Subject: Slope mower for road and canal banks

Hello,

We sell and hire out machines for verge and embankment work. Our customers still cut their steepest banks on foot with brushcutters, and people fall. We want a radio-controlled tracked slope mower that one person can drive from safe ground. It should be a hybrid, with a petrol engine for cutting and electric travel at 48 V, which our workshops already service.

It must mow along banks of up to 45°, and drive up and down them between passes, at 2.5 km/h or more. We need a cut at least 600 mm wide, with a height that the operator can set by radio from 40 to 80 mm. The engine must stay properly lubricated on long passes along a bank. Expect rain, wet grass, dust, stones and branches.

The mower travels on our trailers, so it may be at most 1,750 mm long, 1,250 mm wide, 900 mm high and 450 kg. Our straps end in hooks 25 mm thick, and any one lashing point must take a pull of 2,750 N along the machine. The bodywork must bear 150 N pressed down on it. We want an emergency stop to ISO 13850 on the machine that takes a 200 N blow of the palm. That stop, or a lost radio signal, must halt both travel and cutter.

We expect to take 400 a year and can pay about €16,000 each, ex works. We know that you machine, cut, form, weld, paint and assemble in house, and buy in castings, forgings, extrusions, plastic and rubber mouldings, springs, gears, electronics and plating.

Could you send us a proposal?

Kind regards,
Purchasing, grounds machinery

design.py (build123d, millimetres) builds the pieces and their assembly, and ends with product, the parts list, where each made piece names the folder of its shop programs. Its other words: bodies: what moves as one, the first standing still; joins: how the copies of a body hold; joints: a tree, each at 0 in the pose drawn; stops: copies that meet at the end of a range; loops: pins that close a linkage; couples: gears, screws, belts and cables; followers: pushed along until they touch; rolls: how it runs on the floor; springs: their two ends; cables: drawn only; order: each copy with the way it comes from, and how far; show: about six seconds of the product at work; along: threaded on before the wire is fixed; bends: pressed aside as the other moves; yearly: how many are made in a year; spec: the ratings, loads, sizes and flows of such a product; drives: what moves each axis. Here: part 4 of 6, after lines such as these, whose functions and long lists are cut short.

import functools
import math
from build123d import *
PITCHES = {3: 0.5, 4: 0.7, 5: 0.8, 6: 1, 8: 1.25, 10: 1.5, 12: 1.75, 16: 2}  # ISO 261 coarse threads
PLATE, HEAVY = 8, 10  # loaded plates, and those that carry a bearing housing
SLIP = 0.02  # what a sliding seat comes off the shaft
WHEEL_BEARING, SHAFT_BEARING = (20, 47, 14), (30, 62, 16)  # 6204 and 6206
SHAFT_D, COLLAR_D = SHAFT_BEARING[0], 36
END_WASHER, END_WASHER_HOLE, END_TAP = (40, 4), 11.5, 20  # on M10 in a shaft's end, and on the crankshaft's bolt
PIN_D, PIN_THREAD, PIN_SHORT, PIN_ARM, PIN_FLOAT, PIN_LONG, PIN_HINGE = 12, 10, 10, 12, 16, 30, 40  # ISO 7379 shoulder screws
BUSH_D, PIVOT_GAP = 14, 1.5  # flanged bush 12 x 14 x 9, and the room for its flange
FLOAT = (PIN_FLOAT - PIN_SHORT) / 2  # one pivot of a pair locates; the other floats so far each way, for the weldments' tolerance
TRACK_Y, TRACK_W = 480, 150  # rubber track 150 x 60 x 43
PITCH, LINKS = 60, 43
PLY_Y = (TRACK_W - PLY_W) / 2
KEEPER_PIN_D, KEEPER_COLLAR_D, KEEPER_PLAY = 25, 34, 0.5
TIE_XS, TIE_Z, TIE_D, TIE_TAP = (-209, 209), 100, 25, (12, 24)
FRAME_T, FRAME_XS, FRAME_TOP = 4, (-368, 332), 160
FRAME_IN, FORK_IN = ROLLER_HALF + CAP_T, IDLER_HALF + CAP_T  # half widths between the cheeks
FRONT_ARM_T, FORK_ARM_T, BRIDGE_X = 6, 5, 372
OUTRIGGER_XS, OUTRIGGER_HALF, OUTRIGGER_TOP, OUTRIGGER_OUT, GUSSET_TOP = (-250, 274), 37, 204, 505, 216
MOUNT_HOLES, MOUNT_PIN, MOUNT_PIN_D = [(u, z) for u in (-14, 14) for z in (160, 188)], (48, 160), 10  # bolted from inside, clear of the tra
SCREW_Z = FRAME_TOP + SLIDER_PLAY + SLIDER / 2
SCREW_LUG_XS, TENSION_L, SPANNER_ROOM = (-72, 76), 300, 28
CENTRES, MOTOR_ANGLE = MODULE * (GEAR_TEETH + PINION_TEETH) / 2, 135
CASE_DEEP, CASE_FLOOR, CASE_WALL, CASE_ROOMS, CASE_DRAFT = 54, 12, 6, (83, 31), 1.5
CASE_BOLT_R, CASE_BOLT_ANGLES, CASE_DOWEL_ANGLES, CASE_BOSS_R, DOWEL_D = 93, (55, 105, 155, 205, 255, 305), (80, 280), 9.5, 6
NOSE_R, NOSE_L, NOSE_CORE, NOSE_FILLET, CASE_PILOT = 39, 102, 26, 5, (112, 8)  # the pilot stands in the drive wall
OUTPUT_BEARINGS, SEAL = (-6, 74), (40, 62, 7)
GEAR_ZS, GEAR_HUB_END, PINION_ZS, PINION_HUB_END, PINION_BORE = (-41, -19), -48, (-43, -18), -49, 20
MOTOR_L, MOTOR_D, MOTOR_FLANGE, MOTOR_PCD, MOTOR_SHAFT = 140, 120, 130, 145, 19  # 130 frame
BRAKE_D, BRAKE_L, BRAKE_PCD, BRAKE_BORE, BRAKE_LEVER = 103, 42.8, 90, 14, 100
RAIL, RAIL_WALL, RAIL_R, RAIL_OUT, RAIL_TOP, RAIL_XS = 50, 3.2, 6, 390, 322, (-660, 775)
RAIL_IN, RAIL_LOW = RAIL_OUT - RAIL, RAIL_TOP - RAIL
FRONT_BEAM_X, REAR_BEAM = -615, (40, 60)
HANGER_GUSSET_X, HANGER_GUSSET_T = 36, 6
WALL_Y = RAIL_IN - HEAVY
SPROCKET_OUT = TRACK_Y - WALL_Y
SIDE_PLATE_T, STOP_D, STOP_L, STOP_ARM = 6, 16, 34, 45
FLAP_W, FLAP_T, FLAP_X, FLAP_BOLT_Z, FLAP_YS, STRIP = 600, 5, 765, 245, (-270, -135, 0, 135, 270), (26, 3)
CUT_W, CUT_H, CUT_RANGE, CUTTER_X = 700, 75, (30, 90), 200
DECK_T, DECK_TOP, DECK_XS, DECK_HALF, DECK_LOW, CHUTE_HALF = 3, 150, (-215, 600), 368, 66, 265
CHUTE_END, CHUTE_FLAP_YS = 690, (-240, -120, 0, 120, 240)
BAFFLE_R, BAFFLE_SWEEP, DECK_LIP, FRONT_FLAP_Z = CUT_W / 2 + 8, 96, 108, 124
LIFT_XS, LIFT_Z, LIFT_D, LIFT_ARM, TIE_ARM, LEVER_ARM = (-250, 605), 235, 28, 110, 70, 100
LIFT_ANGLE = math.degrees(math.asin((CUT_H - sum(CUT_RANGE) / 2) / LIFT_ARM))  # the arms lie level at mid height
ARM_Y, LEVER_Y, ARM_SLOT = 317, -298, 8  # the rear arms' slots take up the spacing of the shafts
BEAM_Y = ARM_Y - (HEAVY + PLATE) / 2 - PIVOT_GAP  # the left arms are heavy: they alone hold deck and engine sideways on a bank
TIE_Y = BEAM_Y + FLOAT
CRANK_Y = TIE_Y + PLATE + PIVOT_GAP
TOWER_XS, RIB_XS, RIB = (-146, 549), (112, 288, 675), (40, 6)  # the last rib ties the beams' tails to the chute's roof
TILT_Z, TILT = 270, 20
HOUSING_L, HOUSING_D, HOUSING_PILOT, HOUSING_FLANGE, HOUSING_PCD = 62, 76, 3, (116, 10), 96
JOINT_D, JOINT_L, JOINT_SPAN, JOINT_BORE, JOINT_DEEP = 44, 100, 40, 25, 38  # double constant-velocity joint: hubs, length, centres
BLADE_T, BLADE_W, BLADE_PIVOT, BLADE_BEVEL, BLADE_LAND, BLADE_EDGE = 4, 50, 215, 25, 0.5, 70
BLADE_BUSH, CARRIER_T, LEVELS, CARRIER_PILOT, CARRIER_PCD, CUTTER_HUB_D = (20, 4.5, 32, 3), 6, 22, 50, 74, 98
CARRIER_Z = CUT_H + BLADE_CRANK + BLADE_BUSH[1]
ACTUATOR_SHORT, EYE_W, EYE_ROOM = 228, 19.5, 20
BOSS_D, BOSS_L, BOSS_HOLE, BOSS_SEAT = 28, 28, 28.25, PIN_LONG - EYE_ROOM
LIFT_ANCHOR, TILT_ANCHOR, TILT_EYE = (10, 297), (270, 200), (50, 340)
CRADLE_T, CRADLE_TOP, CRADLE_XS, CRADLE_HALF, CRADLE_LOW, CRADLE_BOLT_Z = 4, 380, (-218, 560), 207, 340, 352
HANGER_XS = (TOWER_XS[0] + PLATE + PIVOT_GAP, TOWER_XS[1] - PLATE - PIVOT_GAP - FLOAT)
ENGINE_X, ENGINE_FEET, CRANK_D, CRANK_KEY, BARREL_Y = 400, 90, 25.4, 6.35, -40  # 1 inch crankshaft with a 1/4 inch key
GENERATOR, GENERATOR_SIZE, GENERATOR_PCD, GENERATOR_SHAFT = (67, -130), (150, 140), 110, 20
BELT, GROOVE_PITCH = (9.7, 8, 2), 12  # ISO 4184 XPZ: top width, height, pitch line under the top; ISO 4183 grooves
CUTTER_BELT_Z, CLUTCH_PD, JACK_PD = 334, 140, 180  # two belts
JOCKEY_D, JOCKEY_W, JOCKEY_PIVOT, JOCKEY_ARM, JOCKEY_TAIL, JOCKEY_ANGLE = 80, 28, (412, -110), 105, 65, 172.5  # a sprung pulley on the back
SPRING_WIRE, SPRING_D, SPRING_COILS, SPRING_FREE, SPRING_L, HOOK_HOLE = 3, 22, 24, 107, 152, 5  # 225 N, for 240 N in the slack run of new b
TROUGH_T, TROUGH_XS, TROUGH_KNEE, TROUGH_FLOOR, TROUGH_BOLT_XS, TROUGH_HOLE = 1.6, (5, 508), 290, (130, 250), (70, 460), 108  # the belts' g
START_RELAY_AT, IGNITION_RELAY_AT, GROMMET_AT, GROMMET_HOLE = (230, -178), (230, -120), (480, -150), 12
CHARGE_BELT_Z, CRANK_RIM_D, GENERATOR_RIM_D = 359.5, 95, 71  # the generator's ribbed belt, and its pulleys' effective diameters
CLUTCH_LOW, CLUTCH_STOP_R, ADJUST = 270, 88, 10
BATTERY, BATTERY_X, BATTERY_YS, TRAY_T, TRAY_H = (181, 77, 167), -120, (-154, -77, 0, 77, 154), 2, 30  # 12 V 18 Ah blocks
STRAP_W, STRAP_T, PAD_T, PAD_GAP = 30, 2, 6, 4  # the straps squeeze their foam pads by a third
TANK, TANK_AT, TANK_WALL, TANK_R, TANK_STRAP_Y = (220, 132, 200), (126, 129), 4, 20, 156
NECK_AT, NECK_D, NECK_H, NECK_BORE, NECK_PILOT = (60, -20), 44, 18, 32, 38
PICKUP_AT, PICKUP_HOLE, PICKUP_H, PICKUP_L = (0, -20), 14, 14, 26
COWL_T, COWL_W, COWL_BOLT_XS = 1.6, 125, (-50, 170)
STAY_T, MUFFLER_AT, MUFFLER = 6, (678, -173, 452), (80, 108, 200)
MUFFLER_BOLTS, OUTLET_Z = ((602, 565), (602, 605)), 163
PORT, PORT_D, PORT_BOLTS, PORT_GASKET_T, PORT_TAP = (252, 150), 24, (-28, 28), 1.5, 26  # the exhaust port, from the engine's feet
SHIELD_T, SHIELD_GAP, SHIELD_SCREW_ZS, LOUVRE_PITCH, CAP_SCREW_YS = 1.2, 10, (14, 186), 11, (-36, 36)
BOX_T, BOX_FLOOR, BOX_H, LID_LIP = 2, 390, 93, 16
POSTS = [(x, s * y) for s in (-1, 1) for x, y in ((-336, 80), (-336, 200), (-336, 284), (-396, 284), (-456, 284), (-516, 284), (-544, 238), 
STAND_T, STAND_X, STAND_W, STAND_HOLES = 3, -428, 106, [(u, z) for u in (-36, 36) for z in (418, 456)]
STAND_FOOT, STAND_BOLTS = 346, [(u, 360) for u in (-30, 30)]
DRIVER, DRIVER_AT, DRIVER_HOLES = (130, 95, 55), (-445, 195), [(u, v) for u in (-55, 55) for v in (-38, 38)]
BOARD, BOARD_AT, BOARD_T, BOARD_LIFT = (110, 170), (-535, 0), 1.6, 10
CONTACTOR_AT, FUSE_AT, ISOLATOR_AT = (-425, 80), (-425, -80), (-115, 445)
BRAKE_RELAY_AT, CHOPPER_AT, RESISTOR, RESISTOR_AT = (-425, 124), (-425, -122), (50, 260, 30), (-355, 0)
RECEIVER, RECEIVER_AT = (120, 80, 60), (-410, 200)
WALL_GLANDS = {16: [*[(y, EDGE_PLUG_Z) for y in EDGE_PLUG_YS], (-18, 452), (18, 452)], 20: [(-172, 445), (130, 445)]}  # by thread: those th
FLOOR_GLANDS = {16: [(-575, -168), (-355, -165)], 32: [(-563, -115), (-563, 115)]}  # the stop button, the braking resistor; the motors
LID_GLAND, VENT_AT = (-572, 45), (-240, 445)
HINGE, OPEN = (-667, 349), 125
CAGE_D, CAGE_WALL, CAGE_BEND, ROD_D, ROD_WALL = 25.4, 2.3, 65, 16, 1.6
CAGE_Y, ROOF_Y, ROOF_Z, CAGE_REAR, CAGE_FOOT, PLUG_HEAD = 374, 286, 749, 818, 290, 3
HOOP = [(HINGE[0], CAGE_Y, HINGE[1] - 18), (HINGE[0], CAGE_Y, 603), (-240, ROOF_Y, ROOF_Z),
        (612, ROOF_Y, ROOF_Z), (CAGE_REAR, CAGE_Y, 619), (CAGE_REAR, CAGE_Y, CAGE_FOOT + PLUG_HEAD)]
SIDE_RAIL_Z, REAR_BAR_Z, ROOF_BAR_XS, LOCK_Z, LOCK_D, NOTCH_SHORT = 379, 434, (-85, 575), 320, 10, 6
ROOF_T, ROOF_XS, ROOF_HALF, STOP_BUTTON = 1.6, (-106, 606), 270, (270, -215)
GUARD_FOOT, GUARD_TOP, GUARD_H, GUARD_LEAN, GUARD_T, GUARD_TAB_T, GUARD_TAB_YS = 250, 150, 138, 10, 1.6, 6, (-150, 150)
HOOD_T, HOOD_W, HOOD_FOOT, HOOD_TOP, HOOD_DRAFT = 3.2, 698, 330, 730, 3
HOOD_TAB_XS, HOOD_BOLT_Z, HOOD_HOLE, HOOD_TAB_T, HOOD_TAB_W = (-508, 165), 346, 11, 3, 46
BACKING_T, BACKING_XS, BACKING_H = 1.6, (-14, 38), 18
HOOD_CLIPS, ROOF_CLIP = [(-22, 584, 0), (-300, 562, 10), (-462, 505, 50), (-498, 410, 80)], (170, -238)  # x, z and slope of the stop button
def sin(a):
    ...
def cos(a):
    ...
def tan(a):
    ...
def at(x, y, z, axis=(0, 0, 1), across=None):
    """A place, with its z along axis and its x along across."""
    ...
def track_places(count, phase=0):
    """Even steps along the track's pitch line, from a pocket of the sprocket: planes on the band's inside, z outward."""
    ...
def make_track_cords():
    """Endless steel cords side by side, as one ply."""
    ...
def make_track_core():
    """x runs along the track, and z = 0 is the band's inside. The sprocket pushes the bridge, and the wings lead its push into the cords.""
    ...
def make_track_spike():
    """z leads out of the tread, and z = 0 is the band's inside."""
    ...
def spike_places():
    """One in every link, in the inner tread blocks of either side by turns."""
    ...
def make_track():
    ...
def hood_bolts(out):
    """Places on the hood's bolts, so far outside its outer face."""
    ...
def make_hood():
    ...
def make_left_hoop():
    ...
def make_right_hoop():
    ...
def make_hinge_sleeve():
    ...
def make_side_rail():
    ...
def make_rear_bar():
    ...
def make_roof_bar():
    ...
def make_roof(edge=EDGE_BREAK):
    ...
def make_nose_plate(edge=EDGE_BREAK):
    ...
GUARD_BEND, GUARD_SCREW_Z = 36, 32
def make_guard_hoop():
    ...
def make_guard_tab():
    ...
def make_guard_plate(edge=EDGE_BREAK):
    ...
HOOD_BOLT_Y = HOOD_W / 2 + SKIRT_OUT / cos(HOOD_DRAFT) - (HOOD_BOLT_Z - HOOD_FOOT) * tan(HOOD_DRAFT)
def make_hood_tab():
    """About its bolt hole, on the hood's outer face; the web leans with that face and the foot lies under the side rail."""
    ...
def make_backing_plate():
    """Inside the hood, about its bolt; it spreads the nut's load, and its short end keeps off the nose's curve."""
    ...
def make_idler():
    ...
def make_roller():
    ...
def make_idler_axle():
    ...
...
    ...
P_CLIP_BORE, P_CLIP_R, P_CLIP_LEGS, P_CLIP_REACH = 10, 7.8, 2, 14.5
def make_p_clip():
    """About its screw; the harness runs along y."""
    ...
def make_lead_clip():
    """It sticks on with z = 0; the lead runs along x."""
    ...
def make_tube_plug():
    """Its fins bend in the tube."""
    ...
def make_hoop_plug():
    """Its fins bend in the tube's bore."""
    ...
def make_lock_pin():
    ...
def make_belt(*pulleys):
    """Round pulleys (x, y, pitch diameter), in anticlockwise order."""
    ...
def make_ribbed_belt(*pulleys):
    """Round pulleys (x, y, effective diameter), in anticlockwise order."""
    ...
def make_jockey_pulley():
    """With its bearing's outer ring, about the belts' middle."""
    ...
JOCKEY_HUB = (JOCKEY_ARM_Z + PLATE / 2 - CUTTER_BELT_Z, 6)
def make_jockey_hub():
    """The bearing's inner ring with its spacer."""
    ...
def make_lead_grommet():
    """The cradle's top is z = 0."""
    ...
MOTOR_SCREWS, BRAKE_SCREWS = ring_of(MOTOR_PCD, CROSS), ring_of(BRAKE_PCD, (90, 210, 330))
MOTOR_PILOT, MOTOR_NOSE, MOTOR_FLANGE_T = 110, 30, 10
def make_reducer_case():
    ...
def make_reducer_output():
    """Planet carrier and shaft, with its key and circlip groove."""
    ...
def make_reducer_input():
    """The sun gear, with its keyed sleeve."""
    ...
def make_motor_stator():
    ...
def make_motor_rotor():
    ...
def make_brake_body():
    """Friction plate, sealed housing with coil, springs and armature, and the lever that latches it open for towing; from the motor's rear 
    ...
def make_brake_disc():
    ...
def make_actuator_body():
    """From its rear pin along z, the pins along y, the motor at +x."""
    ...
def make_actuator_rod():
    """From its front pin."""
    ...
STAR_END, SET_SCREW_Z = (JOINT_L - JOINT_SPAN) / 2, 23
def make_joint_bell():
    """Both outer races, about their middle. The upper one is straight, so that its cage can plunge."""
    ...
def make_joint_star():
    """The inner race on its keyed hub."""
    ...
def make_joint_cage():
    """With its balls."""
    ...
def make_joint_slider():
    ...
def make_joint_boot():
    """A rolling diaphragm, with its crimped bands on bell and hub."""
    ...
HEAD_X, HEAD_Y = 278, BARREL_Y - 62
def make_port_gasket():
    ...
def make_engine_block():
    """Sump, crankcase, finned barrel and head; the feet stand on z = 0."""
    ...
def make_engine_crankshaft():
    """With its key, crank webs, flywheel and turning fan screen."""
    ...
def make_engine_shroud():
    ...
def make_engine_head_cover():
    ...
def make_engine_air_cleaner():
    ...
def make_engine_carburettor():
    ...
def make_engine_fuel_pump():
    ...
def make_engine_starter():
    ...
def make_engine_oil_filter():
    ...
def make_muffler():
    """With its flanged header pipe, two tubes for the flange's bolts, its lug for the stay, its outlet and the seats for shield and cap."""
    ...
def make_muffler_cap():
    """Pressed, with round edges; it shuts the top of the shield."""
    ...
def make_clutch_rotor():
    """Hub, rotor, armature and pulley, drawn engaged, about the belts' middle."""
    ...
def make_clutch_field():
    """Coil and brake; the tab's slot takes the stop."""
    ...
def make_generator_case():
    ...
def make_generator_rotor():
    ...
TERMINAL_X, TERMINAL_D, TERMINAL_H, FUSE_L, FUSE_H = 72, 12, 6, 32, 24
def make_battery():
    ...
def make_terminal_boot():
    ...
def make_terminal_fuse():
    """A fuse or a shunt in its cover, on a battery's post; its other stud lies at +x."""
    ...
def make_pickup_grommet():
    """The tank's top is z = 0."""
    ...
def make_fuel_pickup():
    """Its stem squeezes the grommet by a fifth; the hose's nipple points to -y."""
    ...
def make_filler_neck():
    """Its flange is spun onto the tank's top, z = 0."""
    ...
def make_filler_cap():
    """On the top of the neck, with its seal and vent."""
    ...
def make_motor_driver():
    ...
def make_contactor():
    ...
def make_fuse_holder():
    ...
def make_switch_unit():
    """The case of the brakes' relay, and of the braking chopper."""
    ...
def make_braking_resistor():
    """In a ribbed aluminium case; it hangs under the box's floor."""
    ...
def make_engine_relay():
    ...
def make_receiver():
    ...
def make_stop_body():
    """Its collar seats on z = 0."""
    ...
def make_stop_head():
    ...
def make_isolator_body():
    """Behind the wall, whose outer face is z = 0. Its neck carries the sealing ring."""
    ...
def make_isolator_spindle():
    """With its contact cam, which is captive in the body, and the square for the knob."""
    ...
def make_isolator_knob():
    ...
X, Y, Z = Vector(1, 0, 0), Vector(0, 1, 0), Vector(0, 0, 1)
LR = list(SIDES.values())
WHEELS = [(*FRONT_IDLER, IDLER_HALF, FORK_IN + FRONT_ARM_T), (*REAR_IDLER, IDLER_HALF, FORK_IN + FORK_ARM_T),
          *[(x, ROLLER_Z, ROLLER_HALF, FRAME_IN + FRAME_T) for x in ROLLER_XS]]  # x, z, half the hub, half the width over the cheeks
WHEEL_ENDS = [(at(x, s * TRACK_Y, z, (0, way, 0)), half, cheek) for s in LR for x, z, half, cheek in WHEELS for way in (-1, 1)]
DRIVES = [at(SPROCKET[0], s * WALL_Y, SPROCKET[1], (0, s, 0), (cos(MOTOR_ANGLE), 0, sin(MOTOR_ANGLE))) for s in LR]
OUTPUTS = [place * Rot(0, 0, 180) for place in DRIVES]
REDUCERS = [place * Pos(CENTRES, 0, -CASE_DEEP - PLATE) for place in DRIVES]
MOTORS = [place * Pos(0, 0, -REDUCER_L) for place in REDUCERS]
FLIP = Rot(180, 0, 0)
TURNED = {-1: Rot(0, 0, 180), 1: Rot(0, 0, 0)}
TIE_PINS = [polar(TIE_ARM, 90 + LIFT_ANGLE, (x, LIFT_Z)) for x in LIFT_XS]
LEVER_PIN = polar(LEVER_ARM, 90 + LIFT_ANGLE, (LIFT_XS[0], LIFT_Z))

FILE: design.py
PIVOTS = [*[at(x, s * LIFT_HALF - FLOAT / 2, LIFT_Z, (0, s, 0)) for x in LIFT_XS for s in LR],  # the tapped face, with z toward the bushed plate
          *[at(x, s * (BEAM_Y + PLATE / 2), z, (0, s, 0)) for x, z in DECK_PINS for s in LR],
          *[at(x, CRANK_Y - PLATE / 2, z, (0, -1, 0)) for x, z in TIE_PINS],
          *[at(x + s * PLATE / 2, 0, TILT_Z, (s, 0, 0)) for x, s in zip(HANGER_XS, LR)], Pos(*JOCKEY_PIVOT, POST_FOOT) * FLIP]
FLOATING = (2, 4, 6, 8, 12)  # by their number: the lift's on the right side, and the cradle's rear one
ARM_PIVOTS = (5, 7)  # through the left arms
JOCKEY_AT = Pos(*JOCKEY_PIVOT, JOCKEY_ARM_Z) * Rot(0, 0, JOCKEY_ANGLE)
SPRING_ENDS = [JOCKEY_AT * Pos(TAIL_R + SPRING_WIRE / 2 + along, JOCKEY_TAIL, 0) for along in (0, SPRING_L)]
LIFT_PLANE, TILT_PLANE = LEVER_Y - PLATE / 2 - EYE_ROOM / 2, TOWER_XS[0] + PLATE / 2 + BOSS_L + EYE_ROOM / 2
ACTUATOR_ENDS = [(Vector(LIFT_ANCHOR[0], LIFT_PLANE, LIFT_ANCHOR[1]), Vector(LEVER_PIN[0], LIFT_PLANE, LEVER_PIN[1])),
                 (Vector(TILT_PLANE, *TILT_ANCHOR), Vector(TILT_PLANE, *TILT_EYE))]
ACTUATOR_WAYS = [(eye - anchor).normalized() for anchor, eye in ACTUATOR_ENDS]
ACTUATOR_SIDES = [Y.cross(ACTUATOR_WAYS[0]), X.cross(ACTUATOR_WAYS[1])]
BOSSES = [at(*(end - way * EYE_ROOM / 2), way) for end, way in zip((*ACTUATOR_ENDS[0], *ACTUATOR_ENDS[1]), (Y, -Y, X, X))]
HOUSINGS = [Pos(CUTTER_X, 0, DECK_TOP), Pos(CUTTER_X, 0, CRADLE_TOP)]
SPINDLE, JACK, ENGINE = Pos(CUTTER_X, 0, 0), Pos(CUTTER_X, 0, 0) * Rot(0, 0, 90), Pos(ENGINE_X, 0, CRADLE_TOP)
JOINT_HUBS = [SPINDLE * Pos(0, 0, TILT_Z - JOINT_SPAN / 2) * FLIP, JACK * Pos(0, 0, TILT_Z + JOINT_SPAN / 2)]
CARRIERS = [Pos(CUTTER_X, 0, CARRIER_Z), Pos(CUTTER_X, 0, CARRIER_Z + LEVELS) * Rot(0, 0, 90)]
BLADES = [place * Rot(0, 0, a) * Pos(BLADE_PIVOT, 0, -BLADE_BUSH[1]) for place in CARRIERS for a in (0, 180)]

SHAFT_ENDS = [*[place * Pos(0, 0, OUTPUT_END) for place in OUTPUTS], Pos(CUTTER_X, 0, CARRIER_Z) * FLIP, Pos(*GENERATOR, CHARGE_BELT_Z + PULLEY_ENDS[0]) * FLIP, Pos(ENGINE_X, 0, CLUTCH_LOW) * FLIP]
KEEPERS = [at(KEEPER_XZ[0], s * (RAIL_OUT + PLATE), KEEPER_XZ[1], (0, s, 0)) for s in LR]
KEEPER_ENDS = [place * Pos(0, 0, KEEPER_ZS[1] + KEEPER_PLAY) for place in KEEPERS]
KEY_SIDES = [place * Rot(0, 0, a) for place in OUTPUTS for a in (0, 180)]
SHAFT_BEARINGS = [*[place * Pos(0, 0, z) for place in DRIVES for z in OUTPUT_BEARINGS], *[place * Pos(0, 0, z) for place in HOUSINGS for z in HOUSING_BEARINGS]]
GUARD_AT = Pos(CAGE_REAR, 0, REAR_BAR_Z) * Rot(0, GUARD_LEAN, 0)
ROOF_TOP = ROOF_Z + CAGE_D / 2 + ROOF_T
HINGE_IN = RAIL_OUT + SIDE_PLATE_T + 0.15 - PIN_HINGE
SWITCHES = [Pos(*STOP_BUTTON, ROOF_TOP), at(BOX_REAR, *ISOLATOR_AT, (1, 0, 0))]
FLAPS = [at(FLAP_X, 0, FLAP_BOLT_Z), Pos(DECK_XS[0], 0, FRONT_FLAP_Z) * Rot(0, 0, 180), Pos(CHUTE_END, 0, FRONT_FLAP_Z)]
FLAP_SEATS = [(place * Pos(0, y, 0), t) for place, t, ys in zip(FLAPS, (FRAME_T, DECK_T, DECK_T), (FLAP_YS, FLAP_YS, CHUTE_FLAP_YS)) for y in ys]
TANK_Z, BATTERY_TOP = CRADLE_TOP + TRAY_T, BATTERY_Z + BATTERY[2]
PICKUP = Pos(*TANK_AT, TANK_Z) * Pos(*PICKUP_AT, TANK[2])
PLUS_POSTS, MINUS_POSTS = [[Pos(BATTERY_X + way * (-1) ** k * TERMINAL_X, y, BATTERY_TOP) for k, y in enumerate(BATTERY_YS)] for way in (-1, 1)]
FUSED_POSTS, SENSED_POST = [PLUS_POSTS[0], PLUS_POSTS[-1]], MINUS_POSTS[3]
CRADLE_SEATS = [*[at(x, s * CRADLE_HALF, CRADLE_BOLT_Z, (0, s, 0), -Z) for x, s in CRADLE_SIDE_BOLTS], *[Pos(x, y, CRADLE_TOP) for x, y in TANK_BOLTS]]
CRADLE_GRIPS = [STRAP_T] * 2 + [COWL_T] * 2 + [P_CLIP_LEGS] * 3 + [TROUGH_T] * 4 + [STRAP_T] * 2
GLAND_SEATS = {d: [*[at(BOX_REAR, y, z, X) for y, z in WALL_GLANDS.get(d, [])], *[Pos(x, y, BOX_FLOOR) * FLIP for x, y in FLOOR_GLANDS.get(d, [])]] for d in GLANDS}
GLAND_SEATS[16].append(Pos(*LID_GLAND, BOX_TOP + BOX_T))
VENT = at(BOX_REAR, *VENT_AT, X)
HOOD_INWARD = Vector(0, cos(HOOD_DRAFT), -sin(HOOD_DRAFT))
LEAD_CLIPS = [at(*ROOF_CLIP, ROOF_TOP - ROOF_T, -Z, -X),
              *[at(x, (z - HOOD_FOOT) * tan(HOOD_DRAFT) - HOOD_W / 2 + HOOD_T / cos(HOOD_DRAFT), z, HOOD_INWARD, -X) * Rot(0, 0, -slope) for x, z, slope in HOOD_CLIPS]]


def keyed(place, d, z):
    return place * key_place(d, z)


def copied(places, piece):
    """A copy of one piece at each place."""
    return [place * piece for place in places]


if __name__ == "__main__":
    assembly = Compound(children=[
        Pos(sum(RAIL_XS) / 2, RAIL / 2 - RAIL_OUT, RAIL_TOP - RAIL / 2) * make_left_rail(),  # Left rail-1
        Pos(sum(RAIL_XS) / 2, RAIL_OUT - RAIL / 2, RAIL_TOP - RAIL / 2) * make_right_rail(),  # Right rail-1
        at(FRONT_BEAM_X, 0, RAIL_TOP - RAIL / 2, Z, Y) * make_front_beam(),  # Front beam-1
        at(RAIL_XS[1] - REAR_BEAM[0] / 2, 0, RAIL_TOP - REAR_BEAM[1] / 2, Z, Y) * make_rear_beam(),  # Rear beam-1
        *copied([Pos(x, s * (RAIL_OUT - PLATE / 2), 0) for s in LR for x in OUTRIGGER_XS], make_hanger()),  # Hanger
        *copied([Pos(x + way * HANGER_GUSSET_X, 0, 0) * TURNED[s] for s in LR for x in OUTRIGGER_XS for way in LR], make_hanger_gusset()),  # Hanger gusset
        *copied([Pos(0, s * (WALL_Y + HEAVY / 2), 0) for s in LR], make_drive_wall()),  # Drive wall
        *copied([Pos(0, s * (RAIL_OUT + PLATE / 2), 0) for s in LR], make_keeper_plate()),  # Keeper plate
        *copied([Pos(STAND_X, 0, 0) * TURNED[s] for s in LR], make_box_stand()),  # Box stand
        *copied([at(STAND_X + u, s * RAIL_IN, z, (0, s, 0)) for s in LR for u, z in STAND_BOLTS], make_screw("ISO7380", 8, 25)),  # Stand bolt
        *copied([at(STAND_X + u, s * (WALL_Y - STAND_T), z, (0, -s, 0)) for s in LR for u, z in STAND_BOLTS], make_flange_nut(8)),  # Stand nut
        *copied([Pos(x, s * (RAIL_IN + PLATE / 2), 0) for x in LIFT_XS for s in LR], make_lift_bracket()),  # Lift bracket
        *copied([Pos(0, s * (RAIL_OUT + SIDE_PLATE_T / 2), 0) for s in LR], make_hinge_plate()),  # Hinge plate
        *copied([Pos(0, s * (RAIL_OUT + SIDE_PLATE_T / 2), 0) for s in LR], make_catch_plate()),  # Catch plate
        *copied([at(x, s * RAIL_OUT, z, (0, -s, 0)) for s in LR for x, z in (OPEN_STOP, SHUT_STOP)], make_cage_stop()),  # Cage stop
        BOSSES[0] * make_long_boss(),  # Long boss-1
        *copied(BOSSES[1:], make_short_boss()),  # Short boss
        Pos(FLAP_X - FRAME_T, 0, FLAP_BOLT_Z) * make_flap_hanger(),  # Flap hanger-1
        *copied([at(x, s * (RAIL_OUT - RAIL / 2), RAIL_TOP - RAIL / 2, (way, 0, 0)) for x, way in zip(RAIL_XS, LR) for s in LR], make_tube_plug()),  # Rail plug
        FLAPS[0] * make_rear_flap(),  # Rear flap-1
        FLAPS[1] * make_front_flap(),  # Front flap-1
        FLAPS[2] * make_chute_flap(),  # Chute flap-1
        *copied([place * Pos(FLAP_T, 0, 0) for place in FLAPS[:2]], make_clamp_strip()),  # Clamp strip
        FLAPS[2] * Pos(FLAP_T, 0, 0) * make_chute_strip(),  # Chute strip-1
        *copied([place * at(FLAP_T + STRIP[1], 0, 0, X) for place, _ in FLAP_SEATS], make_flange_bolt(6, 20)),  # Flap bolt
        *copied([place * at(-t, 0, 0, -X) for place, t in FLAP_SEATS], make_nut(6)),  # Flap nut

        *copied([Pos(0, s * TRACK_Y, 0) for s in LR], make_track_frame()),  # Track frame
        *copied([Pos(0, s * TRACK_Y + way * (FORK_IN + FRONT_ARM_T / 2), 0) for s in LR for way in LR], make_front_arm()),  # Front arm
        *copied([Pos(x, s * TRACK_Y, 0) * TURNED[s] for s in LR for x in OUTRIGGER_XS], make_outrigger()),  # Outrigger
        *copied([Pos(x, s * (OUTRIGGER_OUT + FRAME_T / 2), 0) for s in LR for x in OUTRIGGER_XS], make_outrigger_gusset()),  # Outrigger gusset
        *copied([Pos(x, s * (RAIL_OUT + PLATE / 2), 0) for s in LR for x in OUTRIGGER_XS], make_mounting_plate()),  # Mounting plate
        *copied([at(x + MOUNT_PIN[0], s * (RAIL_OUT - PLATE), MOUNT_PIN[1], (0, s, 0)) for s in LR for x in OUTRIGGER_XS], make_dowel(MOUNT_PIN_D, 2 * PLATE)),  # Frame dowel
        *copied([Pos(x, s * TRACK_Y, 0) for s in LR for x in SCREW_LUG_XS], make_screw_lug()),  # Screw lug
        *copied([at(x + u, s * (RAIL_OUT - PLATE), z, (0, -s, 0)) for s in LR for x in OUTRIGGER_XS for u, z in MOUNT_HOLES], make_flange_bolt(8, 16)),  # Frame bolt
        *copied([at(x, s * TRACK_Y, TIE_Z, Y) for s in LR for x in TIE_XS], make_frame_tie()),  # Frame tie
        *copied([at(x, s * TRACK_Y + way * (FRAME_IN + FRAME_T), TIE_Z, (0, way, 0)) for s in LR for x in TIE_XS for way in LR], make_flange_bolt(12, 25)),  # Tie bolt
        *copied([Pos(0, s * TRACK_Y + way * (FORK_IN + FORK_ARM_T / 2), 0) for s in LR for way in LR], make_fork_arm()),  # Fork arm
        *copied([Pos(0, s * TRACK_Y, 0) for s in LR], make_fork_bridge()),  # Fork bridge
        *copied([at(BRIDGE_X, s * TRACK_Y, SCREW_Z, -X) for s in LR], make_slide_bar()),  # Slide bar
        *copied([at(SCREW_LUG_XS[0] - PLATE / 2, s * TRACK_Y, SCREW_Z, -X) for s in LR], make_hex_bolt(16, TENSION_L)),  # Tension screw
        *copied([at(SCREW_LUG_XS[1] + PLATE / 2 + k * NUTS[16][1], s * TRACK_Y, SCREW_Z, X) for s in LR for k in (0, 1)], make_nut(16)),  # Tension nut
        *copied([at(SCREW_LUG_XS[0] + PLATE / 2, s * TRACK_Y, SCREW_Z, X) for s in LR], make_nut(16)),  # Tension lock nut
        *copied([at(x, s * TRACK_Y, z, Y) for s in LR for x, z, *_ in WHEELS[:2]], make_idler()),  # Idler
        *copied([at(x, s * TRACK_Y, z, Y) for s in LR for x, z, *_ in WHEELS[2:]], make_roller()),  # Roller
        *copied([at(x, s * TRACK_Y, z, Y) for s in LR for x, z, *_ in WHEELS[:2]], make_idler_axle()),  # Idler axle
        *copied([at(x, s * TRACK_Y, z, Y) for s in LR for x, z, *_ in WHEELS[2:]], make_roller_axle()),  # Roller axle
        *copied([place * Pos(0, 0, half - WHEEL_BEARING[2]) for place, half, _ in WHEEL_ENDS], make_inner_ring(WHEEL_BEARING)),  # Wheel bearing inner ring
        *copied([place * Pos(0, 0, half - WHEEL_BEARING[2]) for place, half, _ in WHEEL_ENDS], make_outer_ring(WHEEL_BEARING)),  # Wheel bearing outer ring
        *copied([place * Pos(0, 0, half) for place, half, _ in WHEEL_ENDS], make_dust_cap()),  # Dust cap
        *copied([place * Pos(0, 0, cheek) for place, _, cheek in WHEEL_ENDS], make_flange_bolt(10, 20)),  # Axle bolt

        *copied(DRIVES, make_gear_case()),  # Gear case
        *copied([place * Pos(0, 0, -CASE_DEEP) for place in DRIVES], make_gear_cover()),  # Gear cover
        *copied([place * Pos(x, y, -CASE_DEEP - PLATE + 1) for place in DRIVES for x, y in CASE_DOWELS], make_dowel(DOWEL_D, 20)),  # Cover dowel
        *copied([place * Pos(x, y, -CASE_DEEP - PLATE) * FLIP for place in DRIVES for x, y in CASE_BOLTS], make_screw("ISO4762", 8, 70)),  # Case screw
        *copied(OUTPUTS, make_output_shaft()),  # Output shaft
        *copied(OUTPUTS, make_final_gear()),  # Final gear
        *copied(OUTPUTS, make_wrap_shield()),  # Wrap shield
        *copied([place * Pos(0, 0, SPROCKET_OUT) for place in OUTPUTS], make_sprocket()),  # Sprocket
        *copied([keyed(place, SHAFT_D, OUTPUT_KEYS[0][0]) for place in KEY_SIDES], make_key(OUTPUT_KEYS[0][1])),  # Gear key
        *copied([keyed(place, SHAFT_D, OUTPUT_KEYS[1][0]) for place in KEY_SIDES], make_key(OUTPUT_KEYS[1][1])),  # Sprocket key
        *copied([place * Pos(0, 0, NOSE_L - 1 - SEAL[2]) for place in DRIVES], make_shaft_seal()),  # Output seal
        *copied(SHAFT_BEARINGS, make_inner_ring(SHAFT_BEARING)),  # Shaft bearing inner ring
        *copied(SHAFT_BEARINGS, make_outer_ring(SHAFT_BEARING)),  # Shaft bearing outer ring
        *copied(SHAFT_ENDS + KEEPER_ENDS, make_end_washer()),  # End washer
        *copied([place * Pos(0, 0, END_WASHER[1]) for place in SHAFT_ENDS[:-1] + KEEPER_ENDS], make_flange_bolt(10, 20)),  # End bolt
        SHAFT_ENDS[-1] * Pos(0, 0, END_WASHER[1]) * make_crank_bolt(),  # Crank bolt-1
        *copied([place * Pos(CENTRES, 0, 0) for place in DRIVES], make_pinion()),  # Pinion
        *copied([place * Pos(CENTRES, 0, PINION_ZS[1] + 0.05) for place in DRIVES], make_circlip(PINION_BORE)),  # Pinion circlip
        *copied(REDUCERS, make_reducer_case()),  # Reducer case
        *copied(REDUCERS, make_reducer_output()),  # Reducer output
        *copied(REDUCERS, make_reducer_input()),  # Reducer input
        *copied([place * Pos(x, y, -CASE_DEEP) for place in DRIVES for x, y in REDUCER_SCREWS], make_sunk_screw()),  # Reducer screw
        *copied(MOTORS, make_motor_stator()),  # Travel motor stator
        *copied(MOTORS, make_motor_rotor()),  # Travel motor rotor
        *copied([place * Pos(x, y, -MOTOR_FLANGE_T) * FLIP for place in MOTORS for x, y in MOTOR_SCREWS], make_screw("ISO4762", 8, 25)),  # Motor screw
        *copied([place * Pos(0, 0, -MOTOR_L) * Rot(0, 180, 0) for place in MOTORS], make_brake_body()),  # Brake body
        *copied([place * Pos(0, 0, -MOTOR_L) * FLIP for place in MOTORS], make_brake_disc()),  # Brake disc
        *copied([place * Pos(x, y, -MOTOR_L - BRAKE_L) * FLIP for place in MOTORS for x, y in BRAKE_SCREWS], make_screw("ISO4762", 5, 50)),  # Brake screw

        *copied([Pos(0, s * TRACK_Y, 0) for s in LR], make_track()),  # Track
        *copied([Pos(0, s * TRACK_Y + way * PLY_Y, 0) for s in LR for way in LR], make_track_cords()),  # Track cords
        *copied([Pos(0, s * TRACK_Y, 0) * place.location for s in LR for place in track_places(LINKS)], make_track_core()),  # Track core
        *copied([Pos(0, s * TRACK_Y, 0) * place for s in LR for place in spike_places()], make_track_spike()),  # Track spike
        *copied(KEEPERS, make_keeper_pin()),  # Keeper pin
        *copied([place * Pos(0, 0, sum(KEEPER_ZS) / 2) for place in KEEPERS], make_keeper_roller()),  # Keeper roller
        *copied([at(KEEPER_XZ[0], s * RAIL_OUT, KEEPER_XZ[1], (0, -s, 0)) for s in LR], make_hex_bolt(10, 30)),  # Keeper bolt

        *copied([at(x, -FLOAT / 2, LIFT_Z, Y) for x in LIFT_XS], make_lift_shaft()),  # Lift shaft
        Pos(LIFT_XS[0], -ARM_Y, LIFT_Z) * Rot(0, -LIFT_ANGLE, 0) * make_lift_arm(),  # Lift arm-1
        Pos(LIFT_XS[1], -ARM_Y, LIFT_Z) * Rot(0, -LIFT_ANGLE, 0) * make_rear_lift_arm(),  # Rear lift arm-1
        Pos(LIFT_XS[0], CRANK_Y, LIFT_Z) * Rot(0, -LIFT_ANGLE, 0) * make_lift_crank(),  # Lift crank-1
        Pos(LIFT_XS[1], CRANK_Y, LIFT_Z) * Rot(0, -LIFT_ANGLE, 0) * make_rear_lift_crank(),  # Rear lift crank-1
        Pos(LIFT_XS[0], LEVER_Y, LIFT_Z) * Rot(0, -LIFT_ANGLE, 0) * make_lift_lever(),  # Lift lever-1
        Pos(TIE_PINS[0][0], TIE_Y, TIE_PINS[0][1]) * make_tie_bar(),  # Tie bar-1
        *copied([place for n, place in enumerate(PIVOTS, 1) if n not in FLOATING + ARM_PIVOTS], make_shoulder_screw(PIN_SHORT)),  # Pivot screw
        *copied([PIVOTS[n - 1] for n in ARM_PIVOTS], make_shoulder_screw(PIN_ARM)),  # Arm screw
        *copied([PIVOTS[n - 1] for n in FLOATING], make_shoulder_screw(PIN_FLOAT)),  # Floating screw
        *copied([place * Pos(0, 0, PIVOT_GAP + FLOAT * (n in FLOATING)) * FLIP for n, place in enumerate(PIVOTS, 1)], make_bush()),  # Pivot bush
        *copied([place * Pos(0, 0, -PLATE) * FLIP for place in PIVOTS[4:-1]], make_nut(PIN_THREAD)),  # Pivot nut
        *copied([at(*ends[0], way, side) for ends, way, side in zip(ACTUATOR_ENDS, ACTUATOR_WAYS, ACTUATOR_SIDES)], make_actuator_body()),  # Actuator body
        *copied([at(*ends[1], way, side) for ends, way, side in zip(ACTUATOR_ENDS, ACTUATOR_WAYS, ACTUATOR_SIDES)], make_actuator_rod()),  # Actuator rod
        *copied([place * Pos(0, 0, -BOSS_SEAT) for place in BOSSES], make_shoulder_screw(PIN_LONG)),  # Actuator screw

        Pos() * make_deck_shell(),  # Deck shell-1
        Pos() * make_chute(),  # Chute-1
        *copied([Pos(CUTTER_X, 0, 0) * Rot(0, 0, s * 90 - BAFFLE_SWEEP / 2) for s in LR], make_baffle()),  # Baffle
        *copied([Pos(0, s * BEAM_Y, 0) for s in LR], make_deck_beam()),  # Deck beam
        *copied([Pos(x, 0, 0) for x in TOWER_XS], make_tower()),  # Tower
        *copied([Pos(x, 0, DECK_TOP) for x in RIB_XS], make_deck_rib()),  # Deck rib
        Pos(CUTTER_X, 0, DECK_UNDER) * make_spindle_plate(),  # Spindle plate-1
        *copied(HOUSINGS, make_bearing_housing()),  # Bearing housing
        *copied([HOUSINGS[0] * Pos(x, y, HOUSING_FLANGE[1]) for x, y in HOUSING_BOLTS], make_flange_bolt(8, 25)),  # Spindle housing bolt
        *copied([*[place * Pos(0, 0, HOUSING_ENDS[1] + 0.05) for place in HOUSINGS], *[place * Pos(0, 0, GEAR_HUB_END - 0.05) * FLIP for place in DRIVES]], make_circlip(SHAFT_D)),  # Shaft circlip
        SPINDLE * make_spindle(),  # Spindle-1
        keyed(SPINDLE, *SPINDLE_KEYS[0][:2]) * make_key(SPINDLE_KEYS[0][2]),  # Hub key-1
        *copied([keyed(SPINDLE, *SPINDLE_KEYS[1][:2]), keyed(JACK, *JACK_KEYS[1][:2])], make_key(JACK_KEYS[1][2])),  # Joint key
        CARRIERS[0] * make_cutter_hub(),  # Cutter hub-1
        *copied(CARRIERS, make_blade_carrier()),  # Blade carrier
        *copied([CARRIERS[0] * Pos(x, y, 0) * FLIP for x, y in CARRIER_BOLTS], make_flange_bolt(10, 40)),  # Carrier bolt
        *copied([CARRIERS[0] * Pos(x, y, LEVELS + CARRIER_T) for x, y in CARRIER_BOLTS], make_flange_nut(10)),  # Carrier nut
        *copied(BLADES, make_blade()),  # Blade
        *copied(BLADES, make_blade_bush()),  # Blade bush
        *copied([place * Pos(0, 0, -BLADE_BUSH[3]) * FLIP for place in BLADES], make_hex_bolt(12, 30)),  # Blade bolt
        *copied([place * Pos(0, 0, BLADE_BUSH[1] + CARRIER_T) for place in BLADES], make_nut(12)),  # Blade nut
        SPINDLE * Pos(0, 0, TILT_Z) * make_joint_bell(),  # Joint bell-1
        *copied(JOINT_HUBS, make_joint_cage()),  # Joint cage
        JOINT_HUBS[1] * make_joint_slider(),  # Joint slider-1
        *copied(JOINT_HUBS, make_joint_star()),  # Joint star
        *copied(JOINT_HUBS, make_joint_boot()),  # Joint boot
        *copied([place * at((SLIP - JOINT_BORE) / 2 - SET_SCREW_L, 0, SET_SCREW_Z, -X) for place in JOINT_HUBS], make_set_screw()),  # Joint screw

        Pos() * make_cradle(),  # Cradle-1
        *copied([Pos(x, 0, 0) for x in HANGER_XS], make_cradle_hanger()),  # Cradle hanger
        Pos(*CLUTCH_STOP, CLUTCH_LOW) * make_clutch_stop(),  # Clutch stop-1
        PIVOTS[-1] * make_jockey_post(),  # Jockey post-1
        SPRING_ENDS[1] * Pos(SPRING_WIRE / 2, 0, 0) * make_spring_anchor(),  # Spring anchor-1
        *copied([Pos(x - s * TRAY_T / 2, 0, 0) for x, s in zip(TROUGH_XS, LR)], make_belt_bulkhead()),  # Belt bulkhead
        Pos() * make_left_belt_guard(),  # Left belt guard-1
        Pos() * make_right_belt_guard(),  # Right belt guard-1
        Pos(0, -CRADLE_HALF - STAY_T / 2, 0) * make_muffler_stay(),  # Muffler stay-1
        Pos(BATTERY_X, 0, CRADLE_TOP) * make_battery_tray(),  # Battery tray-1
        Pos(*TANK_AT, CRADLE_TOP) * make_tank_tray(),  # Tank tray-1
        JACK * make_jack_shaft(),  # Jack shaft-1
        keyed(JACK, *JACK_KEYS[0][:2]) * make_key(JACK_KEYS[0][2]),  # Pulley key-1
        JACK * Pos(0, 0, CUTTER_BELT_Z) * make_jack_pulley(),  # Jack pulley-1
        *copied([HOUSINGS[1] * Pos(x, y, -CRADLE_T) * FLIP for x, y in HOUSING_BOLTS], make_hex_bolt(8, 25)),  # Jack housing bolt
        *copied([HOUSINGS[1] * Pos(x, y, HOUSING_FLANGE[1]) for x, y in HOUSING_BOLTS], make_flange_nut(8)),  # Jack housing nut
        ENGINE * make_engine_block(),  # Engine block-1
        ENGINE * make_engine_crankshaft(),  # Engine crankshaft-1
        ENGINE * make_engine_shroud(),  # Engine shroud-1
        ENGINE * make_engine_head_cover(),  # Engine head cover-1
        ENGINE * make_engine_air_cleaner(),  # Engine air cleaner-1
        ENGINE * make_engine_carburettor(),  # Engine carburettor-1

        ENGINE * make_engine_fuel_pump(),  # Engine fuel pump-1
        ENGINE * make_engine_starter(),  # Engine starter-1
        ENGINE * make_engine_oil_filter(),  # Engine oil filter-1
        *copied([Pos(x, y, CRADLE_UNDER) * FLIP for x, y in ENGINE_BOLTS], make_hex_bolt(8, 20)),  # Engine bolt
        Pos(*MUFFLER_AT) * make_muffler(),  # Muffler-1
        Pos(*MUFFLER_AT) * make_muffler_cap(),  # Muffler cap-1
        ENGINE * Pos(PORT[0], HEAD_Y, PORT[1]) * make_port_gasket(),  # Exhaust gasket-1
        *copied([at(ENGINE_X + PORT[0], MUFFLER_AT[1] - MUFFLER[1] / 2, CRADLE_TOP + PORT[1] + z, -Y) for z in PORT_BOLTS], make_screw("ISO4762", 8, 140)),  # Exhaust screw
        *copied([at(x, -CRADLE_HALF - STAY_T, z, -Y) for x, z in MUFFLER_BOLTS], make_flange_bolt(8, 16)),  # Muffler bolt
        Pos(*MUFFLER_AT) * make_muffler_shield(),  # Muffler shield-1
        *copied([*[Pos(*MUFFLER_AT) * at(MUFFLER[0] / 2 + SHIELD_GAP + SHIELD_T, y, z, X) for y in (-36, 36) for z in SHIELD_SCREW_ZS],
                 *[Pos(*MUFFLER_AT) * Pos(0, y, MUFFLER[2] + SHIELD_GAP + SHIELD_T) for y in CAP_SCREW_YS]], make_screw("ISO7380", 5, 10)),  # Shield screw
        Pos(ENGINE_X, 0, CHARGE_BELT_Z) * make_crank_pulley(),  # Crank pulley-1
        Pos(ENGINE_X, 0, CUTTER_BELT_Z) * make_clutch_rotor(),  # Clutch rotor-1
        Pos(ENGINE_X, 0, CLUTCH_LOW) * make_clutch_field(),  # Clutch field-1
        *copied([Pos(0, 0, CUTTER_BELT_Z + z) for z in TWIN_ZS], make_belt((ENGINE_X, 0, CLUTCH_PD), (CUTTER_X, 0, JACK_PD), (*JOCKEY, -JOCKEY_D - 2 * BELT[2]))),  # Cutter belt
        JOCKEY_AT * make_jockey_arm(),  # Jockey arm-1
        Pos(*JOCKEY, CUTTER_BELT_Z) * make_jockey_pulley(),  # Jockey pulley-1
        Pos(*JOCKEY, CUTTER_BELT_Z) * make_jockey_hub(),  # Jockey hub-1
        Pos(*JOCKEY, CUTTER_BELT_Z + JOCKEY_HUB[1]) * make_hex_bolt(10, 30),  # Jockey bolt-1
        SPRING_ENDS[0] * Rot(0, 90, 0) * make_jockey_spring(),  # Jockey spring-1
        Pos(*GROMMET_AT, CRADLE_TOP) * make_lead_grommet(),  # Lead grommet-1
        Pos(*START_RELAY_AT, CRADLE_TOP) * make_engine_relay(),  # Start relay-1
        Pos(*IGNITION_RELAY_AT, CRADLE_TOP) * make_engine_relay(),  # Ignition relay-1
        *copied([Pos(x, y, CRADLE_UNDER) * FLIP for x, y in RELAY_SCREWS], make_screw("ISO7380", 5, 12)),  # Relay screw
        Pos(*GENERATOR, CRADLE_TOP) * make_generator_case(),  # Generator case-1
        Pos(*GENERATOR, CRADLE_TOP) * make_generator_rotor(),  # Generator rotor-1
        *copied([Pos(x, y, CRADLE_UNDER) * FLIP for x, y in GENERATOR_BOLTS], make_flange_bolt(8, 16)),  # Generator bolt
        Pos(*GENERATOR, CHARGE_BELT_Z) * make_generator_pulley(),  # Generator pulley-1
        Pos(0, 0, CHARGE_BELT_Z) * make_ribbed_belt((ENGINE_X, 0, CRANK_RIM_D), (*GENERATOR, GENERATOR_RIM_D)),  # Generator belt-1
        *copied([Pos(BATTERY_X, y, BATTERY_Z) for y in BATTERY_YS[:4]], make_battery()),  # Travel battery
        Pos(BATTERY_X, BATTERY_YS[4], BATTERY_Z) * make_battery(),  # Starter battery-1
        FUSED_POSTS[0] * make_terminal_fuse(),  # Battery fuse-1
        FUSED_POSTS[1] * make_terminal_fuse(),  # Control fuse-1
        SENSED_POST * make_terminal_fuse(),  # Battery sensor-1
        *copied([place * Pos(0, 0, TERMINAL_H + 2 * (place in [*FUSED_POSTS, SENSED_POST])) for place in PLUS_POSTS + MINUS_POSTS], make_screw("ISO4762", 5, 10)),  # Terminal screw
        *copied(PLUS_POSTS[1:-1], make_terminal_boot()),  # Red boot
        *copied([*MINUS_POSTS[:3], MINUS_POSTS[4]], make_terminal_boot()),  # Black boot
        Pos(BATTERY_X, 0, 0) * make_battery_strap(),  # Battery strap-1
        at(BATTERY_X, 0, BATTERY_TOP + PAD_GAP, Z, Y) * make_pad(2 * BATTERY_HALF),  # Battery pad-1
        Pos(*TANK_AT, TANK_Z) * make_fuel_tank(),  # Fuel tank-1
        Pos(*TANK_AT, TANK_Z) * Pos(*NECK_AT, TANK[2]) * make_filler_neck(),  # Filler neck-1
        Pos(*TANK_AT, TANK_Z) * Pos(*NECK_AT, TANK[2] + NECK_H) * make_filler_cap(),  # Filler cap-1
        PICKUP * make_pickup_grommet(),  # Pickup grommet-1
        PICKUP * make_fuel_pickup(),  # Fuel pickup-1
        Pos(TANK_AT[0], TANK_STRAP_Y, CRADLE_TOP) * make_tank_strap(),  # Tank strap-1
        Pos(TANK_AT[0], TANK_STRAP_Y, TANK_Z + TANK[2] + PAD_GAP) * make_pad(TANK[0] - 2 * TANK_R),  # Tank pad-1
        Pos(0, CRADLE_HALF, 0) * make_cowl(),  # Cowl-1
        *copied(CRADLE_SEATS[4:7], make_p_clip()),  # Harness clip
        *copied([place * Pos(0, 0, grip) for place, grip in zip(CRADLE_SEATS, CRADLE_GRIPS)], make_flange_bolt(6, 10)),  # Cradle bolt
        *copied([place * Pos(0, 0, -CRADLE_T) * FLIP for place in CRADLE_SEATS], make_clinch_nut()),  # Cradle nut

        Pos() * make_control_box(),  # Control box-1
        Pos() * make_box_lid(),  # Box lid-1
        Pos() * make_lid_gasket(),  # Lid gasket-1
        *copied([Pos(x, y, BOX_FLOOR) for x, y in POSTS], make_lid_post()),  # Lid post
        *copied([Pos(x, y, BOX_TOP + BOX_T) for x, y in POSTS], make_screw("ISO7380", 5, 10)),  # Lid screw
        *copied([at(STAND_X + u, s * (BOX_HALF - BOX_T), z, (0, -s, 0)) for s in LR for u, z in STAND_HOLES], make_clinch_nut()),  # Box nut
        *copied([at(STAND_X + u, s * (BOX_HALF + STAND_T), z, (0, s, 0)) for s in LR for u, z in STAND_HOLES], make_flange_bolt(6, 10)),  # Box bolt
        *copied([Pos(DRIVER_AT[0], s * DRIVER_AT[1], BOX_FLOOR + BOX_T) for s in LR], make_motor_driver()),  # Motor driver
        Pos(*CONTACTOR_AT, BOX_FLOOR + BOX_T) * make_contactor(),  # Main contactor-1
        Pos(*FUSE_AT, BOX_FLOOR + BOX_T) * make_fuse_holder(),  # Main fuse-1
        Pos(*BRAKE_RELAY_AT, BOX_FLOOR + BOX_T) * make_switch_unit(),  # Brake relay-1
        Pos(*CHOPPER_AT, BOX_FLOOR + BOX_T) * make_switch_unit(),  # Braking chopper-1
        Pos(*RESISTOR_AT, BOX_FLOOR) * FLIP * make_braking_resistor(),  # Braking resistor-1
        Pos(*RECEIVER_AT, BOX_TOP + BOX_T) * make_receiver(),  # Radio receiver-1
        *copied([*[Pos(x, y, BOX_FLOOR) * FLIP for x, y in DRIVER_SCREWS + SWITCHGEAR_SCREWS], *[Pos(x, y, BOX_TOP) * FLIP for x, y in RECEIVER_SCREWS],
                 *[Pos(x, y, BOX_FLOOR + BOX_T) for x, y in RESISTOR_SCREWS]], make_screw("ISO7380", 5, 10)),  # Unit screw
        *copied([Pos(x, y, BOX_FLOOR) for x, y in BOARD_SCREWS], make_ring(3, STANDOFF_HOLE, BOARD_LIFT)),  # Board standoff
        Pos(*BOARD_AT, BOX_FLOOR + BOARD_LIFT) * make_control_board(),  # Control board-1
        *copied([Pos(x, y, BOX_FLOOR + BOARD_LIFT + BOARD_T) for x, y in BOARD_SCREWS], make_screw("ISO7380", 3, 6)),  # Board screw
        *copied(GLAND_SEATS[16], make_gland(16)),  # Small gland
        *copied(GLAND_SEATS[20], make_gland(20)),  # Large gland
        *copied(GLAND_SEATS[32], make_gland(32)),  # Motor gland
        VENT * make_vent_plug(),  # Vent plug-1
        *copied([place * Pos(0, 0, -BOX_T) * FLIP for place in [*GLAND_SEATS[16], VENT]], make_gland_nut(16)),  # Small gland nut
        *copied([place * Pos(0, 0, -BOX_T) * FLIP for place in GLAND_SEATS[20]], make_gland_nut(20)),  # Large gland nut
        *copied([place * Pos(0, 0, -BOX_T) * FLIP for place in GLAND_SEATS[32]], make_gland_nut(32)),  # Motor gland nut
        SWITCHES[1] * make_isolator_body(),  # Isolator body-1
        SWITCHES[1] * make_isolator_spindle(),  # Isolator spindle-1
        SWITCHES[1] * make_isolator_knob(),  # Isolator knob-1
        SWITCHES[1] * make_ring(22, 29, 6),  # Isolator nut-1

        Pos() * make_left_hoop(),  # Left hoop-1
        Pos() * make_right_hoop(),  # Right hoop-1
        *copied([Pos((HINGE[0] + CAGE_REAR) / 2, s * CAGE_Y, SIDE_RAIL_Z) for s in LR], make_side_rail()),  # Side rail
        at(CAGE_REAR, 0, REAR_BAR_Z, Z, Y) * make_rear_bar(),  # Rear bar-1
        *copied([at(x, 0, ROOF_Z, X, Y) for x in ROOF_BAR_XS], make_roof_bar()),  # Roof bar
        Pos(0, 0, ROOF_TOP - ROOF_T) * make_roof(),  # Roof-1
        Pos(HINGE[0], 0, 0) * make_nose_plate(),  # Nose plate-1
        GUARD_AT * make_guard_hoop(),  # Guard hoop-1
        *copied([GUARD_AT * Pos(GUARD_TAB_T / 2, y, 0) for y in GUARD_TAB_YS], make_guard_tab()),  # Guard tab
        GUARD_AT * Pos(GUARD_TAB_T / 2, 0, 0) * make_guard_plate(),  # Guard plate-1
        *copied([GUARD_AT * at(GUARD_TAB_T / 2 + GUARD_T, y, GUARD_SCREW_Z, X) for y in GUARD_TAB_YS], make_screw("ISO7380", 5, 8)),  # Guard screw
        *copied([Pos(x, s * HOOD_BOLT_Y, HOOD_BOLT_Z) * TURNED[s] for s in LR for x in HOOD_TAB_XS], make_hood_tab()),  # Hood tab
        Pos() * make_hood(),  # Hood-1
        *copied(hood_bolts(HOOD_TAB_T), make_flange_bolt(6, 16)),  # Hood bolt
        *copied(hood_bolts(-HOOD_T), make_ring(6.4, HOOD_HOLE - 2, HOOD_T)),  # Hood spacer
        *copied([place * Rot(0, 180 * (place.position.Y > 0), 0) for place in hood_bolts(-HOOD_T - BACKING_T / 2)], make_backing_plate()),  # Backing plate
        *copied([place * FLIP for place in hood_bolts(-HOOD_T - BACKING_T)], make_nut(6)),  # Hood nut
        SWITCHES[0] * make_stop_body(),  # Stop button body-1
        SWITCHES[0] * make_stop_head(),  # Stop button head-1
        SWITCHES[0] * Pos(0, 0, -ROOF_T) * FLIP * make_ring(22, 29, 6),  # Stop button nut-1
        *copied(LEAD_CLIPS, make_lead_clip()),  # Lead clip
        *copied([at(x, s * y, z, -Z) for s in LR for x, y, z in (HOOP[0], HOOP[-1])], make_hoop_plug()),  # Hoop plug
        *copied([at(HINGE[0], s * HINGE_IN, HINGE[1], (0, s, 0)) for s in LR], make_shoulder_screw(PIN_HINGE)),  # Hinge screw
        *copied([at(HINGE[0], 0, HINGE[1], (0, s, 0)) for s in LR], make_hinge_sleeve()),  # Hinge sleeve
        *copied([at(HINGE[0], s * HINGE_IN, HINGE[1], (0, -s, 0)) for s in LR], make_flange_nut(10)),  # Hinge nut
        *copied([at(CAGE_REAR, s * (RAIL_OUT + SIDE_PLATE_T), LOCK_Z, (0, s, 0)) for s in LR], make_lock_pin()),  # Lock pin
    ])


# ================================================================ the product
def of(name, *numbers):
    return [f"{name}-{n}" for n in numbers]


def lot(name, size, k=0):
    """The k-th lot of so many copies."""
    return of(name, *range(k * size + 1, (k + 1) * size + 1))


def thread(d, start, end, male=False, pitch=None):
    return {"male": male, "d": d, "pitch": pitch or PITCHES[d], "from": list(start), "to": list(end)}


def tapped(d, places, low, high):
    return [thread(d, (x, y, low), (x, y, high)) for x, y in places]


def made(names, material, finish, **more):
    return {name: {"folder": name.lower().replace(" ", "_"), "material": material, "finish": finish, **more} for name in names.split(", ")}


def bought(names, what, material=None, finish=None, grams=None, **more):
    facts = {"bought": what, "material": material, "finish": finish, "grams": grams, **more}
    return {name: {key: value for key, value in facts.items() if value is not None} for name in names.split(", ")}


def flange_bolts(names, d, length, lock=", thread lock"):
    return bought(names, f"hex flange bolt M{d} x {length}, class 10.9, zinc flake, DIN 6921{lock}", "steel, class 10.9", "zinc steel",
                  round(d * d * (length + 2.9 * d) / 162, 1), threads=[thread(d, (0, 0, -2 * PITCHES[d]), (0, 0, -length), True)])


def hex_bolts(names, d, length):
    return bought(names, f"ISO4017 M{d}x{length}, class 10.9, zinc flake, thread lock", finish="zinc steel")


def flange_nuts(names, d):
    return bought(names, f"serrated flange nut M{d}, class 10, zinc plated, DIN 6923", "steel, class 10", "zinc steel", round(d ** 3 / 68, 1), threads=[thread(d, (0, 0, 0), (0, 0, d))])


def shoulder_screws(names, length):
    return bought(names, f"shoulder screw 12 x {length}, M10, ISO 7379, 12.9, zinc flake, thread lock", "alloy steel 12.9", "zinc steel", 22 + round(0.9 * length),
                  threads=[thread(PIN_THREAD, (0, 0, 0), (0, 0, -16), True)])


def keys(names, length):
    return bought(names, f"parallel key DIN6885 A 8 x 7 x {length}, steel C45", "steel C45", "bright steel", round(0.42 * length))


def glands(name, d, cable, grams, nut_grams):
    what, entry, nut = f"nylon cable gland M{d} x 1.5 with its sealing ring, for {cable} mm, IP68", GLANDS[d][3], GLANDS[d][-1]
    return {**bought(name, what, "PA6", "black plastic", grams, threads=[thread(d, (0, 0, 0), (0, 0, -entry), True, 1.5)]),
            **bought(f"{name} nut", f"hex lock nut M{d} x 1.5, nylon", "PA6", "black plastic", nut_grams, threads=[thread(d, (0, 0, 0), (0, 0, nut), False, 1.5)])}


BLACK, RED = "#2b2c2f paint", "#c8141e"
ENGINE_NAME = "vertical-shaft petrol engine 500 cc, 11.8 kW governed at 3300 rpm, shaft 25.4 tapped 7/16-20 UNF, electric start, automatic choke, 16 A charging coil, speed sensor, lubricated lastingly at 25 degrees of lean"
REDUCER_NAME = "planetary reducer 90 mm, ratio 9, 90 N m"
MOTOR_NAME = "brushless motor 48 V 1.8 kW, 3000 rpm, 5.7 N m, with Hall encoder, IP65"
BRAKE_NAME = "enclosed spring-applied brake 8 N m, 48 V, bore 14, 103 x 42.8, IP65, with friction plate and latching hand release"
ACTUATOR_NAME = "electric linear actuator 12 V 8 A, 3000 N, 9 mm/s, stroke 70, self-locking, with potentiometer and adjustable end switches, IP66"
CLUTCH_NAME = "electromagnetic blade clutch 110 N m with 12 N m brake, 12 V 50 W, bore 25.4, two-groove SPZ pulley 140"
GENERATOR_NAME = "permanent-magnet generator 48 V 3 kW with rectifier, and a regulator that limits the battery's current by its sensor"
JOINT_NAME = "double constant-velocity ball joint with boots, one end plunging, 300 N m, 3000 rpm at 2 x 11 degrees, keyed bores 25, length 100"
JOCKEY_NAME = "flat idler pulley 80 x 28 with sealed ball bearing, bore 10"
MUFFLER_NAME = "exhaust muffler 200 x 108 x 80, with flanged header pipe, spark arrester and cap"
STOP_NAME = "low sealed emergency stop button, IP67, 22 mm hole, 2 NC in its stem"
ISOLATOR_NAME = "two-pole battery isolator switch 60 V 100 A, IP65, 22 mm hole"
PANEL_NUT = [thread(22, (0, 0, 0), (0, 0, 6), False, 1.5)]
